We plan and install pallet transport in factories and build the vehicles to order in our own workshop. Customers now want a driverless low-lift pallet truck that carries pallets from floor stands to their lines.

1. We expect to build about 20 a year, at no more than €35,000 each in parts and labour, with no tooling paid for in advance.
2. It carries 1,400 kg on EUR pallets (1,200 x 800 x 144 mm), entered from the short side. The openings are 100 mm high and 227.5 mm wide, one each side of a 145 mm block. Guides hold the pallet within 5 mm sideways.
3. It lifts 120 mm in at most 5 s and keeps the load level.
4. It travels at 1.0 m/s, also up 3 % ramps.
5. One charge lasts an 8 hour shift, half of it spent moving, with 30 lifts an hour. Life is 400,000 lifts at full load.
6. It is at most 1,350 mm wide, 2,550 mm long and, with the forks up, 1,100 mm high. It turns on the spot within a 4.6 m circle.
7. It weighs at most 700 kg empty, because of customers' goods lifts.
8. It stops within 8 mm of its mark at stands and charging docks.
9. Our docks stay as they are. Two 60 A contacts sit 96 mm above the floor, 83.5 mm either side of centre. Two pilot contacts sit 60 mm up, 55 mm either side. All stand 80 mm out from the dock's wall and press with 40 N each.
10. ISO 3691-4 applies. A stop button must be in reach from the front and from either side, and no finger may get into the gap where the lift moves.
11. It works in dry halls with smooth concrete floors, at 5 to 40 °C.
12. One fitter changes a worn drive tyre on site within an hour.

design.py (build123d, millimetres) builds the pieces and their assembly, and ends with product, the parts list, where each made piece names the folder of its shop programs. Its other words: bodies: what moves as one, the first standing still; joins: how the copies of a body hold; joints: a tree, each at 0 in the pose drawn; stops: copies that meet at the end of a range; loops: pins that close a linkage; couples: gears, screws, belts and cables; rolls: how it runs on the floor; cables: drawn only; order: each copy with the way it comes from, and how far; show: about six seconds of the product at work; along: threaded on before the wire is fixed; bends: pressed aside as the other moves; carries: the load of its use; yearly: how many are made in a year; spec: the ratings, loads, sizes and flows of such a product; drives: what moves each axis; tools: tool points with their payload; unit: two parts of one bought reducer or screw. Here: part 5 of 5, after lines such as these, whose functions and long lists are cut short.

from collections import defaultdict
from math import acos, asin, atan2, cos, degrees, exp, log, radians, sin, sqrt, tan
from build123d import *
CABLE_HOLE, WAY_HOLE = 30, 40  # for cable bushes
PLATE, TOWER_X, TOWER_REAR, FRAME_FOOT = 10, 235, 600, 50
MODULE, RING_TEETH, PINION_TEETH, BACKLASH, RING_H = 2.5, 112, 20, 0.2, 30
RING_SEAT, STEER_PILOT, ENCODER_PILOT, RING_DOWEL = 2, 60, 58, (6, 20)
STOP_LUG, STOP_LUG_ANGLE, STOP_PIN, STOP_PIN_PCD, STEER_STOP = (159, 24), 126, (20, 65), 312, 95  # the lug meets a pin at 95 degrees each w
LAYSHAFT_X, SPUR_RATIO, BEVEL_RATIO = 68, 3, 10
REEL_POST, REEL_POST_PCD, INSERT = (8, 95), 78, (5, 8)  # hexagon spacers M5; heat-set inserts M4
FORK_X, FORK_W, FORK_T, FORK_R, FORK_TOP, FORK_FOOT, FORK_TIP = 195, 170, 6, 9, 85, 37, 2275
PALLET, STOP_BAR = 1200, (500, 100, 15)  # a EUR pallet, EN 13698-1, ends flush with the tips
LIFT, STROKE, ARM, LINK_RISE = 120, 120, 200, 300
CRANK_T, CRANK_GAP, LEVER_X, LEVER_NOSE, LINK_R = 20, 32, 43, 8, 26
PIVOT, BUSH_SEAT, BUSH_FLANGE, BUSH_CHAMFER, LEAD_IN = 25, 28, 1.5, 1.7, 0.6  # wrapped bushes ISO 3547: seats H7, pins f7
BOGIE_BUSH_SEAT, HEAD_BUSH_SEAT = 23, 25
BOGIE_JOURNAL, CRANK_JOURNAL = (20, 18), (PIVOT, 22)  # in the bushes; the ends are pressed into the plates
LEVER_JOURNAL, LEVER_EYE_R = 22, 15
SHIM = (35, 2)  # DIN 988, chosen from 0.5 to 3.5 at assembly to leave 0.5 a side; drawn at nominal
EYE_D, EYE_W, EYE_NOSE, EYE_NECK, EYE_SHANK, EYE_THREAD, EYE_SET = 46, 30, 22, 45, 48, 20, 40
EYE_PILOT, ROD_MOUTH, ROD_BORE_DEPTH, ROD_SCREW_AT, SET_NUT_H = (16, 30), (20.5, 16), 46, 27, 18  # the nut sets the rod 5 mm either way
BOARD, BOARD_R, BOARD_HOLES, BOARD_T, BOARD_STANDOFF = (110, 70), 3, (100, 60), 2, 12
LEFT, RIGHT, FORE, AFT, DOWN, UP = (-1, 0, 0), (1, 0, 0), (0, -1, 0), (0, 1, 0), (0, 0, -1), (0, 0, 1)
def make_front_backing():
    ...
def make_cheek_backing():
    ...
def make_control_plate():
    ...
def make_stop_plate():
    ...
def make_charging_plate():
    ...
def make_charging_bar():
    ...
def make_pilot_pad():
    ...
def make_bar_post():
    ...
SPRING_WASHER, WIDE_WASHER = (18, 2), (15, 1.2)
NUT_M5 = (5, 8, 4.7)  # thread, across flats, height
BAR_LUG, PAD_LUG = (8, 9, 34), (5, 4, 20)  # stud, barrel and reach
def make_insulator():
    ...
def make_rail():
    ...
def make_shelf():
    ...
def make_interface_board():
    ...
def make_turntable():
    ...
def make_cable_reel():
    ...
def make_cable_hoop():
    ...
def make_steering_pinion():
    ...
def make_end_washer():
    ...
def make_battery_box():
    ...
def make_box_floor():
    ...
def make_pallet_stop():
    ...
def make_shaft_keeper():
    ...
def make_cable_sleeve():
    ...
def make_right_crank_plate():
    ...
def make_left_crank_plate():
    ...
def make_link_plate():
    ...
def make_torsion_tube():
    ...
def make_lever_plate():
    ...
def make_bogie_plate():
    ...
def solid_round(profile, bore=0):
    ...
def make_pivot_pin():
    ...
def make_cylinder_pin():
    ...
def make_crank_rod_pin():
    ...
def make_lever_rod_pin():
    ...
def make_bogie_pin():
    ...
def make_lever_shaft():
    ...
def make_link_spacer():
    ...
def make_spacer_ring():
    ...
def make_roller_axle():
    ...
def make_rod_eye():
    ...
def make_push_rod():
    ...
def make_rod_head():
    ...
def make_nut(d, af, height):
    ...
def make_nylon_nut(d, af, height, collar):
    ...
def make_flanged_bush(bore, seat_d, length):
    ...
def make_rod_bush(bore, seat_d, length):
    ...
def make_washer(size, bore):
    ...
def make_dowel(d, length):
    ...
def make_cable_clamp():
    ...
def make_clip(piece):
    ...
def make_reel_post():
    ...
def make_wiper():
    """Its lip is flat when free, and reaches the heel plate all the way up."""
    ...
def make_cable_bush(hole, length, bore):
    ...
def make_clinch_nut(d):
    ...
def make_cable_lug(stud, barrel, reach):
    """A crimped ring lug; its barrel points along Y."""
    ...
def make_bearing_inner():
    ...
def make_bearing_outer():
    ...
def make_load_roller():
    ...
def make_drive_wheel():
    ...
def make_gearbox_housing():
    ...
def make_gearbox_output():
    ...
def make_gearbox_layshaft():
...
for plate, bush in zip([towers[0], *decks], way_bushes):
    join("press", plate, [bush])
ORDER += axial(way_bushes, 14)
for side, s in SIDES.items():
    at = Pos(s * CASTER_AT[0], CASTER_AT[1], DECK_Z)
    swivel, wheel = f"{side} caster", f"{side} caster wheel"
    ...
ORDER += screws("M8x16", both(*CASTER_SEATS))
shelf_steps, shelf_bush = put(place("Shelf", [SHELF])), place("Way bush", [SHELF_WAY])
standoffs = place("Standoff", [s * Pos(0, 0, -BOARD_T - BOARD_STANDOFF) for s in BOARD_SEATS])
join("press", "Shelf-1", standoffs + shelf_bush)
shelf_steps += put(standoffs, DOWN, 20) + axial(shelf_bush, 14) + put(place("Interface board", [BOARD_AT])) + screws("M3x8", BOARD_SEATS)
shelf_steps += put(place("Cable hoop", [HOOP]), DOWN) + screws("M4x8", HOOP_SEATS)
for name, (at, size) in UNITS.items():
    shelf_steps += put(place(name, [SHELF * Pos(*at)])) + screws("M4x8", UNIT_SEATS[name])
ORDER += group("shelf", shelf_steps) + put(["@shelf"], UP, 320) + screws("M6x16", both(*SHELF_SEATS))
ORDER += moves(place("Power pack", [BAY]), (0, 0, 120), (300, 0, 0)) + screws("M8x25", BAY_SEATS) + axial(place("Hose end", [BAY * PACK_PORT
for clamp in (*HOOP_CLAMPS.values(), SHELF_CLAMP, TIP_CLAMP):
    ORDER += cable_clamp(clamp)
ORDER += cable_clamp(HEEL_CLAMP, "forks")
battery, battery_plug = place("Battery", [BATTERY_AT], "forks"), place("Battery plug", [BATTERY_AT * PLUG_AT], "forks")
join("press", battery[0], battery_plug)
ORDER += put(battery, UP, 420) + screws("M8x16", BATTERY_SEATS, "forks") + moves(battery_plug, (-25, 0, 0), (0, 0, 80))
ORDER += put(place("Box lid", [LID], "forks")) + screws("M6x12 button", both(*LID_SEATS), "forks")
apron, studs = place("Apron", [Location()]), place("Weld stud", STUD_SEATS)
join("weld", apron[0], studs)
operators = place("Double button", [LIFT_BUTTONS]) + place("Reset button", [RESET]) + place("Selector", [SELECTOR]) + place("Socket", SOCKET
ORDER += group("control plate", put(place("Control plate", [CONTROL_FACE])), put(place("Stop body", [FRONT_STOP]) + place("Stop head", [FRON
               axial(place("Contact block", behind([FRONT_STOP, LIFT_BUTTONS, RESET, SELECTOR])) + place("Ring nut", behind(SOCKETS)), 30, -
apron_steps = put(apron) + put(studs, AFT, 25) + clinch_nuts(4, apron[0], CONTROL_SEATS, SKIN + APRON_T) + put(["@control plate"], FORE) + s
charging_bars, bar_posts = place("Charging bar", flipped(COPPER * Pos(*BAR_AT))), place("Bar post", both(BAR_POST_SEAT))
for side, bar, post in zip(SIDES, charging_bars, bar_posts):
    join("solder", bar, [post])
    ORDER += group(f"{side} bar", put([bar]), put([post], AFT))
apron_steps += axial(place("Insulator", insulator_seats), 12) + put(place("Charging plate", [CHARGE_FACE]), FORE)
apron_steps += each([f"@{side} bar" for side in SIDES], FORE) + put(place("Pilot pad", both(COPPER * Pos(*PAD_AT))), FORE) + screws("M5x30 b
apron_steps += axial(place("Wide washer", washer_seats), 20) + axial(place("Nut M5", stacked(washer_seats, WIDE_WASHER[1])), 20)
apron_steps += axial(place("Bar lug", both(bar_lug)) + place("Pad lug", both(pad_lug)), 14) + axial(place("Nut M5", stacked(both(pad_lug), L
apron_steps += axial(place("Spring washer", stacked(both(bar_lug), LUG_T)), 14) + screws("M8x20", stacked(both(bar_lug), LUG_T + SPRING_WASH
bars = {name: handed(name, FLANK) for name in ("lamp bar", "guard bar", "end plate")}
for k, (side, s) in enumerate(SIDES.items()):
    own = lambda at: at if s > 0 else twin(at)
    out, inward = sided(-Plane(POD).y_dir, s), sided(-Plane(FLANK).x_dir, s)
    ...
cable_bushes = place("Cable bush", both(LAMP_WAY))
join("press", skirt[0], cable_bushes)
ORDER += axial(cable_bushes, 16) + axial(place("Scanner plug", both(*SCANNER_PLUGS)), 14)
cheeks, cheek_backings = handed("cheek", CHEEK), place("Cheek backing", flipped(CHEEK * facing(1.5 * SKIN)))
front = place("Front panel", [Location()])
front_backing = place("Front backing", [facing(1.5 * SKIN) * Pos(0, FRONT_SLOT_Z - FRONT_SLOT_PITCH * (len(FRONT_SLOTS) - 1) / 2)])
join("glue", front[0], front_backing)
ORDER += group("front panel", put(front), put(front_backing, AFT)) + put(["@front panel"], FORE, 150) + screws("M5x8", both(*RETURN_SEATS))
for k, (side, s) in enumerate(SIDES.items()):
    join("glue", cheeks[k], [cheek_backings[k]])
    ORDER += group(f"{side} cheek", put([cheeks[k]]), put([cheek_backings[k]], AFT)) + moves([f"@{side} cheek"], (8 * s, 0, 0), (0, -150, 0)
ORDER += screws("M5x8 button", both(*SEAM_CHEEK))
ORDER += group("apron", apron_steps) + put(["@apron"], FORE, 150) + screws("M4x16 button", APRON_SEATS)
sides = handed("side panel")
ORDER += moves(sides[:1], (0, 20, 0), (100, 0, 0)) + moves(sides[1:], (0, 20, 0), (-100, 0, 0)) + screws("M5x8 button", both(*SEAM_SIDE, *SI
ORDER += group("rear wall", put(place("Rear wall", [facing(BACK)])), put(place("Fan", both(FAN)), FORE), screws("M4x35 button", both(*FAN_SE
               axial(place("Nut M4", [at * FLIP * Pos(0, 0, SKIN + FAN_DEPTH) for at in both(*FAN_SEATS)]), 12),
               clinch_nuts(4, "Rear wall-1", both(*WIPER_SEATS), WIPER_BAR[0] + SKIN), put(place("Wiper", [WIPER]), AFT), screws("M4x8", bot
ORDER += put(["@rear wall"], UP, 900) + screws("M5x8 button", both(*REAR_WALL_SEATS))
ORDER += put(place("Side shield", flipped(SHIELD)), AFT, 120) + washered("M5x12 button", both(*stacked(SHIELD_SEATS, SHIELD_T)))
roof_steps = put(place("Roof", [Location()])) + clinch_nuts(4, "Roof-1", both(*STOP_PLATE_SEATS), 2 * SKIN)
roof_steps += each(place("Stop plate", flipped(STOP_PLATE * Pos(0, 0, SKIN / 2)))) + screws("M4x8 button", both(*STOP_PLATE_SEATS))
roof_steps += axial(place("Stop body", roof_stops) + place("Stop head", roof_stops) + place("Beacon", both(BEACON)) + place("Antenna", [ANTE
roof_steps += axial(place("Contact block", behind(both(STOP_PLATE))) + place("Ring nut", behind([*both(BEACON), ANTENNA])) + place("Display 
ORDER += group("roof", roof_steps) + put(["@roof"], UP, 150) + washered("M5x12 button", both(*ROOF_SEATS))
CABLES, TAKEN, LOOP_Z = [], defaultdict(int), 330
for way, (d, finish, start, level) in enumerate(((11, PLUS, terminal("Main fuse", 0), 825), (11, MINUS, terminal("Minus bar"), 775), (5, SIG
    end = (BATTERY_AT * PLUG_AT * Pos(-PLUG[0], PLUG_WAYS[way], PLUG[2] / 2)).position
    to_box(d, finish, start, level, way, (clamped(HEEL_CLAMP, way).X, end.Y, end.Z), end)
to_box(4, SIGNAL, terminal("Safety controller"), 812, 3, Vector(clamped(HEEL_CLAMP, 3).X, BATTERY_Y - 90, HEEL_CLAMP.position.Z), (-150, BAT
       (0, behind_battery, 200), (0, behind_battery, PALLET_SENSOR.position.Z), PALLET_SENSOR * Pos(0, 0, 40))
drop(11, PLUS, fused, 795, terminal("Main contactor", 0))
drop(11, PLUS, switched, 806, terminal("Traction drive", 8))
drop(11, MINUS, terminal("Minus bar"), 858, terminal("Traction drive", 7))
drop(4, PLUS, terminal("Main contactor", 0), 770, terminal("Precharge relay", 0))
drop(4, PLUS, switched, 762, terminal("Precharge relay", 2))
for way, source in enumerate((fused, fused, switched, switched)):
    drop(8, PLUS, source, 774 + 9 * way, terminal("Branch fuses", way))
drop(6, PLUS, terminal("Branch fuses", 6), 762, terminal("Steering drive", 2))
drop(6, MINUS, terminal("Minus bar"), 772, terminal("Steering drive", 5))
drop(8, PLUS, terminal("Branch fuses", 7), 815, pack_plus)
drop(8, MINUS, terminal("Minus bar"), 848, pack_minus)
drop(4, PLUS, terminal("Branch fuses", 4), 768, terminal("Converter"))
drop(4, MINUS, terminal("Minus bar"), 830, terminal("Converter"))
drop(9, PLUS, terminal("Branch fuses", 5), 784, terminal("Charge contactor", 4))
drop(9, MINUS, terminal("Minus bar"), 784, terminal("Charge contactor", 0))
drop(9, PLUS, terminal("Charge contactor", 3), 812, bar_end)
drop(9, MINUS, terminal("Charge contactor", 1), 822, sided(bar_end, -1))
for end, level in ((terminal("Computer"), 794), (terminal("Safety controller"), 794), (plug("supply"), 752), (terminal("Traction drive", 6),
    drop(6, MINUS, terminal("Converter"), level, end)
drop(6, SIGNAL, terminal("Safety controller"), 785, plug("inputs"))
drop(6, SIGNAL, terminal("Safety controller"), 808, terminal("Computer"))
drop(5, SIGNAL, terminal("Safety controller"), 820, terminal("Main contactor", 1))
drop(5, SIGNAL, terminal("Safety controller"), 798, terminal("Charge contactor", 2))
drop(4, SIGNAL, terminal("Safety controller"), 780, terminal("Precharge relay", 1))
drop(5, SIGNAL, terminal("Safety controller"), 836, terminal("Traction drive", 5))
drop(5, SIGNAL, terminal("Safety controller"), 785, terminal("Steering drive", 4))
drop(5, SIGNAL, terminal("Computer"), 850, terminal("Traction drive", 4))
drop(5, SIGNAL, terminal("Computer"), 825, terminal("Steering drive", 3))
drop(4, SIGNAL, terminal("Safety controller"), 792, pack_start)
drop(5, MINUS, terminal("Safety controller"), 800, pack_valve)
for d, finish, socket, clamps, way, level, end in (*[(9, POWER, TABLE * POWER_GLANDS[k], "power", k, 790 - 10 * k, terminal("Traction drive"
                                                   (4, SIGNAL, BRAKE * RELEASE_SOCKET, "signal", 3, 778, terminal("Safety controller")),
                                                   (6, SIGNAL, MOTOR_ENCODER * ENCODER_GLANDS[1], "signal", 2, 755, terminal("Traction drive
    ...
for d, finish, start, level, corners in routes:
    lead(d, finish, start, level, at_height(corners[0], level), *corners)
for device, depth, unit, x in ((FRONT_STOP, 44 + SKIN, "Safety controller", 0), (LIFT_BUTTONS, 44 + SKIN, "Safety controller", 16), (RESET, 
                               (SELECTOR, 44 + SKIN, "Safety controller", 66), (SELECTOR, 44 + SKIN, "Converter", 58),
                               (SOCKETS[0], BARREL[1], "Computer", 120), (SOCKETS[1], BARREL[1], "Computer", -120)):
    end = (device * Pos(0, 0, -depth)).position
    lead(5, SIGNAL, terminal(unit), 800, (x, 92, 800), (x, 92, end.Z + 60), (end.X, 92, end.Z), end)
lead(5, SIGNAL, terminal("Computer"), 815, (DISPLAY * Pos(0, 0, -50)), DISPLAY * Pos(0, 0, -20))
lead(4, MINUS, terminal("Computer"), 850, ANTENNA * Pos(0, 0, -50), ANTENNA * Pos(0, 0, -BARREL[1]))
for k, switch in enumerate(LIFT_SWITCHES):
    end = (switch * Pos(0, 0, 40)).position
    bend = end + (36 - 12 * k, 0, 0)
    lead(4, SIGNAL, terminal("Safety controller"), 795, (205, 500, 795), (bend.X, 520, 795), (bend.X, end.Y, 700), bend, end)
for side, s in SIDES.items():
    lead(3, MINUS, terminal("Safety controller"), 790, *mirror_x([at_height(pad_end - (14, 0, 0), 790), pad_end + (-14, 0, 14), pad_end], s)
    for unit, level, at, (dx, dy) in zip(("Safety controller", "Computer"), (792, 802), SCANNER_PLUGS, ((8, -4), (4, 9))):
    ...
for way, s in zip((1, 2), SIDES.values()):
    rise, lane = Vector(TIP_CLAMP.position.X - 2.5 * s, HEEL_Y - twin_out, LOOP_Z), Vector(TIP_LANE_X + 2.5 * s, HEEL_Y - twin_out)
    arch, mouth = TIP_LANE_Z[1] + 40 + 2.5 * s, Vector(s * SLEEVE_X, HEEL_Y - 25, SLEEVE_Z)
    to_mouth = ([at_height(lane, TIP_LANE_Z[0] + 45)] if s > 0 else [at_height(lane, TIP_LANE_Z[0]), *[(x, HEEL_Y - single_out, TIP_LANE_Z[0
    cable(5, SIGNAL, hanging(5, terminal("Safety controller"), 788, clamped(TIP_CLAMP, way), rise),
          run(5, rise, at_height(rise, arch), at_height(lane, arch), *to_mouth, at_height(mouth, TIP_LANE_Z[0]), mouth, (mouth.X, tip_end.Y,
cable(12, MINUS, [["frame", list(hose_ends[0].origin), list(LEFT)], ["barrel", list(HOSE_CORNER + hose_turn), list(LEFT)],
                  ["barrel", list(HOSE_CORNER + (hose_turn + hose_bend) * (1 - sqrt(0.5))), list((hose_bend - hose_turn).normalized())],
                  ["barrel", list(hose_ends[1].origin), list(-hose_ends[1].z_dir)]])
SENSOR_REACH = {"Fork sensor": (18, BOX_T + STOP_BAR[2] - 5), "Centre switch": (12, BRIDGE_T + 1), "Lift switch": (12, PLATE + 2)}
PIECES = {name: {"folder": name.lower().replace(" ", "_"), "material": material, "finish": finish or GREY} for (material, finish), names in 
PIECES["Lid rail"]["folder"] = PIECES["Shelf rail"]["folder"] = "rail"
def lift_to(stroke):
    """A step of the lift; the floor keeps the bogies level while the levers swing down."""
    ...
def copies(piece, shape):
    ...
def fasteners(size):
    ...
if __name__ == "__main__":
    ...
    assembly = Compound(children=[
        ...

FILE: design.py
        *copies("Cable sleeve", make_cable_sleeve()),  # Cable sleeve
        *copies("Battery box", make_battery_box()),  # Battery box
        *copies("Box floor", make_box_floor()),  # Box floor
        *copies("Pallet stop", make_pallet_stop()),  # Pallet stop
        *copies("Lid rail", make_rail()),  # Lid rail
        *copies("Lever plate", make_lever_plate()),  # Lever plate
        *copies("Bogie plate", make_bogie_plate()),  # Bogie plate
        *copies("Right crank plate", make_right_crank_plate()),  # Right crank plate
        *copies("Left crank plate", make_left_crank_plate()),  # Left crank plate
        *copies("Link plate", make_link_plate()),  # Link plate
        *copies("Torsion tube", make_torsion_tube()),  # Torsion tube
        *copies("Turntable", make_turntable()),  # Turntable
        *copies("Push rod", make_push_rod()),  # Push rod
        *copies("Rod head", make_rod_head()),  # Rod head
        *copies("Link spacer", make_link_spacer()),  # Link spacer
        *copies("Spacer ring", make_spacer_ring()),  # Spacer ring
        *copies("End washer", make_end_washer()),  # End washer
        *copies("Shaft keeper", make_shaft_keeper()),  # Shaft keeper
        *copies("Pivot pin", make_pivot_pin()),  # Pivot pin
        *copies("Cylinder pin", make_cylinder_pin()),  # Cylinder pin
        *copies("Crank rod pin", make_crank_rod_pin()),  # Crank rod pin
        *copies("Lever rod pin", make_lever_rod_pin()),  # Lever rod pin
        *copies("Bogie pin", make_bogie_pin()),  # Bogie pin
        *copies("Lever shaft", make_lever_shaft()),  # Lever shaft
        *copies("Roller axle", make_roller_axle()),  # Roller axle
        *copies("Rod eye", make_rod_eye()),  # Rod eye
        *copies("Steering pinion", make_steering_pinion()),  # Steering pinion
        *copies("Control plate", make_control_plate()),  # Control plate
        *copies("Stop plate", make_stop_plate()),  # Stop plate
        *copies("Shelf", make_shelf()),  # Shelf
        *copies("Front backing", make_front_backing()),  # Front backing
        *copies("Cheek backing", make_cheek_backing()),  # Cheek backing
        *copies("Charging plate", make_charging_plate()),  # Charging plate
        *copies("Insulator", make_insulator()),  # Insulator
        *copies("Cable reel", make_cable_reel()),  # Cable reel
        *copies("Cable hoop", make_cable_hoop()),  # Cable hoop
        *copies("Charging bar", make_charging_bar()),  # Charging bar
        *copies("Pilot pad", make_pilot_pad()),  # Pilot pad
        *copies("Bar post", make_bar_post()),  # Bar post
        *copies("Interface board", make_interface_board()),  # Interface board
        *copies("Gearbox housing", make_gearbox_housing()),  # Gearbox housing
        *copies("Gearbox output", make_gearbox_output()),  # Gearbox output
        *copies("Gearbox layshaft", make_gearbox_layshaft()),  # Gearbox layshaft
        *copies("Gearbox input", make_gearbox_input()),  # Gearbox input
        *copies("Motor stator", make_motor_stator()),  # Motor stator
        *copies("Motor rotor", make_motor_rotor()),  # Motor rotor
        *copies("Motor brake", make_motor_brake()),  # Motor brake
        *copies("Motor encoder", make_motor_encoder()),  # Motor encoder
        *copies("Drive wheel", make_drive_wheel()),  # Drive wheel
        *copies("Slewing ring outer", make_ring_outer()),  # Slewing ring outer
        *copies("Slewing ring inner", make_ring_inner()),  # Slewing ring inner
        *copies("Steering motor", make_steering_motor()),  # Steering motor
        *copies("Steering output", make_steering_output()),  # Steering output
        *copies("Angle encoder", make_angle_encoder()),  # Angle encoder
        *copies("Encoder gear", make_encoder_gear()),  # Encoder gear
        *copies("Caster plate", make_caster_plate()),  # Caster plate
        *copies("Caster fork", make_caster_fork()),  # Caster fork
        *copies("Caster wheel", make_caster_wheel()),  # Caster wheel
        *copies("Cylinder barrel", make_cylinder_barrel()),  # Cylinder barrel
        *copies("Cylinder ram", make_cylinder_ram()),  # Cylinder ram
        *copies("Power pack", make_power_pack()),  # Power pack
        *copies("Hose end", make_hose_end()),  # Hose end
        *copies("Hose elbow", make_hose_elbow()),  # Hose elbow
        *copies("Battery", make_battery()),  # Battery
        *copies("Battery plug", make_battery_plug()),  # Battery plug
        *copies("Load roller", make_load_roller()),  # Load roller
        *copies("Bearing inner ring", make_bearing_inner()),  # Bearing inner ring
        *copies("Bearing outer ring", make_bearing_outer()),  # Bearing outer ring
        *copies("Flanged bush", make_flanged_bush(PIVOT, BUSH_SEAT, CRANK_T)),  # Flanged bush
        *copies("Link bush", make_flanged_bush(PIVOT, BUSH_SEAT, PLATE)),  # Link bush
        *copies("Bogie bush", make_flanged_bush(BOGIE_JOURNAL[0], BOGIE_BUSH_SEAT, PLATE)),  # Bogie bush
        *copies("Rod bush", make_rod_bush(PIVOT, BUSH_SEAT, EYE_W)),  # Rod bush
        *copies("Head bush", make_rod_bush(LEVER_JOURNAL, HEAD_BUSH_SEAT, 25)),  # Head bush
        *copies("Shim", make_washer(SHIM, PIVOT + 0.1)),  # Shim
        *copies("Traction drive", make_unit("Traction drive")),  # Traction drive
        *copies("Steering drive", make_unit("Steering drive")),  # Steering drive
        *copies("Main fuse", make_unit("Main fuse")),  # Main fuse
        *copies("Branch fuses", make_unit("Branch fuses")),  # Branch fuses
        *copies("Precharge relay", make_unit("Precharge relay")),  # Precharge relay
        *copies("Minus bar", make_unit("Minus bar")),  # Minus bar
        *copies("Main contactor", make_unit("Main contactor")),  # Main contactor
        *copies("Charge contactor", make_unit("Charge contactor")),  # Charge contactor
        *copies("Converter", make_unit("Converter")),  # Converter
        *copies("Computer", make_unit("Computer")),  # Computer
        *copies("Safety controller", make_unit("Safety controller")),  # Safety controller
        *copies("Fan", make_fan()),  # Fan
        *copies("Fork sensor", make_sensor(*SENSOR_REACH["Fork sensor"])),  # Fork sensor
        *copies("Tip scanner", make_tip_scanner()),  # Tip scanner
        *copies("Tip plug", make_tip_plug()),  # Tip plug
        *copies("Centre switch", make_sensor(*SENSOR_REACH["Centre switch"])),  # Centre switch
        *copies("Lift switch", make_sensor(*SENSOR_REACH["Lift switch"])),  # Lift switch
        *copies("Scanner base", make_scanner_base()),  # Scanner base
        *copies("Scanner optics", make_scanner_optics()),  # Scanner optics
        *copies("Scanner plug", make_scanner_plug()),  # Scanner plug
        *copies("Lamp", make_lamp()),  # Lamp
        *copies("Stop body", make_stop_body()),  # Stop body
        *copies("Stop head", make_stop_head()),  # Stop head
        *copies("Double button", make_double_button()),  # Double button
        *copies("Reset button", make_operator((26, 0), (26, 7), (23, 7), (23, 14), (20, 15))),  # Reset button
        *copies("Selector", make_selector()),  # Selector
        *copies("Socket", make_socket()),  # Socket
        *copies("Beacon", make_beacon()),  # Beacon
        *copies("Antenna", make_operator((42, 0), (40, 33), (34, 38))),  # Antenna
        *copies("Contact block", make_contact_block()),  # Contact block
        *copies("Ring nut", make_ring_nut(BARREL[0])),  # Ring nut
        *copies("Display", make_display()),  # Display
        *copies("Display nut", make_ring_nut(52)),  # Display nut
        *copies("Cable bush", make_cable_bush(CABLE_HOLE, 12, 26)),  # Cable bush
        *copies("Way bush", make_cable_bush(WAY_HOLE, PLATE, 34)),  # Way bush
        *copies("Cable clamp", make_cable_clamp()),  # Cable clamp
        *copies("Single clip", make_clip("Single clip")),  # Single clip
        *copies("Twin clip", make_clip("Twin clip")),  # Twin clip
        *copies("Reel post", make_reel_post()),  # Reel post

        *copies("Wiper", make_wiper()),  # Wiper
        *copies("Bar lug", make_cable_lug(*BAR_LUG)),  # Bar lug
        *copies("Pad lug", make_cable_lug(*PAD_LUG)),  # Pad lug
        *copies("Spring washer", make_washer(SPRING_WASHER, 8.4)),  # Spring washer
        *copies("Wide washer", make_washer(WIDE_WASHER, 5.3)),  # Wide washer
        *copies("Ring dowel", make_dowel(*RING_DOWEL)),  # Ring dowel
        *copies("Stop pin", make_dowel(*STOP_PIN)),  # Stop pin
        *copies("Clinch nut M4", make_clinch_nut(4)),  # Clinch nut M4
        *copies("Clinch nut M6", make_clinch_nut(6)),  # Clinch nut M6
        *copies("Insert M4", solid_round([(INSERT[0], -INSERT[1]), (INSERT[0], 0)], 4)),  # Insert M4
        *copies("Weld stud", solid_round([(7.5, 0), (7.5, 0.8), (6, 0.8), (6, 16)])),  # Weld stud
        *copies("Standoff", solid_round([(4.2, 0), (4.2, BOARD_STANDOFF)], 3)),  # Standoff
        *copies("Nut M4", make_nylon_nut(4, 7, 3.2, 5)),  # Nut M4
        *copies("Nut M5", make_nut(*NUT_M5)),  # Nut M5
        *copies("Setting nut", make_nut(EYE_THREAD, 30, SET_NUT_H)),  # Setting nut
        *copies("Lock nut", make_nut(EYE_THREAD, 30, 10)),  # Lock nut
        *fasteners("M10x25 countersunk"),  # Screw M10x25 countersunk
        *fasteners("M6x6 set"),  # Screw M6x6 set
        *fasteners("M10x35 countersunk"),  # Screw M10x35 countersunk
        *fasteners("M5x12 countersunk"),  # Screw M5x12 countersunk
        *fasteners("M4x25"),  # Screw M4x25
        *fasteners("M6x12 button"),  # Screw M6x12 button
        *fasteners("M5x8"),  # Screw M5x8
        *fasteners("M6x12"),  # Screw M6x12
        *fasteners("M6x16"),  # Screw M6x16
        *fasteners("M10x30"),  # Screw M10x30
        *fasteners("M10x25"),  # Screw M10x25
        *fasteners("M8x20"),  # Screw M8x20
        *fasteners("M10x35"),  # Screw M10x35
        *fasteners("M6x20"),  # Screw M6x20
        *fasteners("M8x16"),  # Screw M8x16
        *fasteners("M3x8"),  # Screw M3x8
        *fasteners("M4x8"),  # Screw M4x8
        *fasteners("M8x25"),  # Screw M8x25
        *fasteners("M4x8 button"),  # Screw M4x8 button
        *fasteners("M5x30 button"),  # Screw M5x30 button
        *fasteners("M4x16 button"),  # Screw M4x16 button
        *fasteners("M4x10 button"),  # Screw M4x10 button
        *fasteners("M6x10"),  # Screw M6x10
        *fasteners("M5x8 button"),  # Screw M5x8 button
        *fasteners("M5x12"),  # Screw M5x12
        *fasteners("M5x12 button"),  # Screw M5x12 button
        *fasteners("M4x35 button"),  # Screw M4x35 button
    ])

product = {
    "name": "Driverless low-lift pallet truck",
    "yearly": 20,
    "pieces": PIECES,
    "bodies": dict(BODIES),
    "joins": JOINS,
    "joints": JOINTS,
    "loops": LOOPS,
    "stops": [{"joint": "lift", "at": at, "between": ram + barrel} for at in (0, STROKE)],
    "couples": [
        {"follows": "layshaft", "drive": "traction", "ratio": BEVEL_RATIO, "between": [gearbox[2], gearbox[1]], "unit": True},
        {"follows": "rotor", "drive": "layshaft", "ratio": -SPUR_RATIO, "between": [gearbox[3], gearbox[2]], "unit": True},
        {"follows": "pinion", "drive": "steering", "ratio": -RING_TEETH / PINION_TEETH, "between": [pinion[0], ring[0]]},
        {"follows": "encoder gear", "drive": "steering", "ratio": -RING_TEETH / PINION_TEETH, "between": [encoder[1], ring[0]]}],
    "drives": [
        {"joint": "traction", "by": motor[:2], "rated": 130, "peak": 350, "speed": 500, "brake": True},  # 4.8 Nm x 30 x 0.9; 1.0 m/s
        {"joint": "steering", "by": steer_motor, "rated": 200, "peak": 500, "speed": 60},  # 1.27 Nm x 50 x 5.6, within the gearbox's rating
        {"joint": "lift", "by": barrel + ram, "rated": 19500, "peak": 20500, "speed": 40, "brake": True}],  # relief valve at 130 bar; the "brake" is the pack's check valve
    "rolls": {"along": list(FORE), "wheels": WHEELS, "driven_by": "traction"},
    "tools": [{"on": forks[0], "at": [0, FORK_TIP - PALLET / 2, FORK_TOP], "payload_kg": 1400}],
    "carries": [{"on": forks, "newtons": 13700}],
    "bends": [["Wiper-1", heel[0]]],
    "cables": CABLES,
    "order": ORDER,
    "show": [
        {"move": {"traction": -250}, "seconds": 1.3},
        *[lift_to(STROKE * k / 6) for k in range(1, 7)],
        {"move": {"traction": 150}, "seconds": 1.5},
        {"move": {"steering": 90}, "seconds": 0.7},
        {"move": {"steering": 0}, "seconds": 0.6},
        *[lift_to(STROKE * k / 6) for k in range(5, -1, -1)]],
    "spec": {"grams": 600000,
             "size": [1185, 2280, 940], "volts": 48, "run_hours": 8},
}
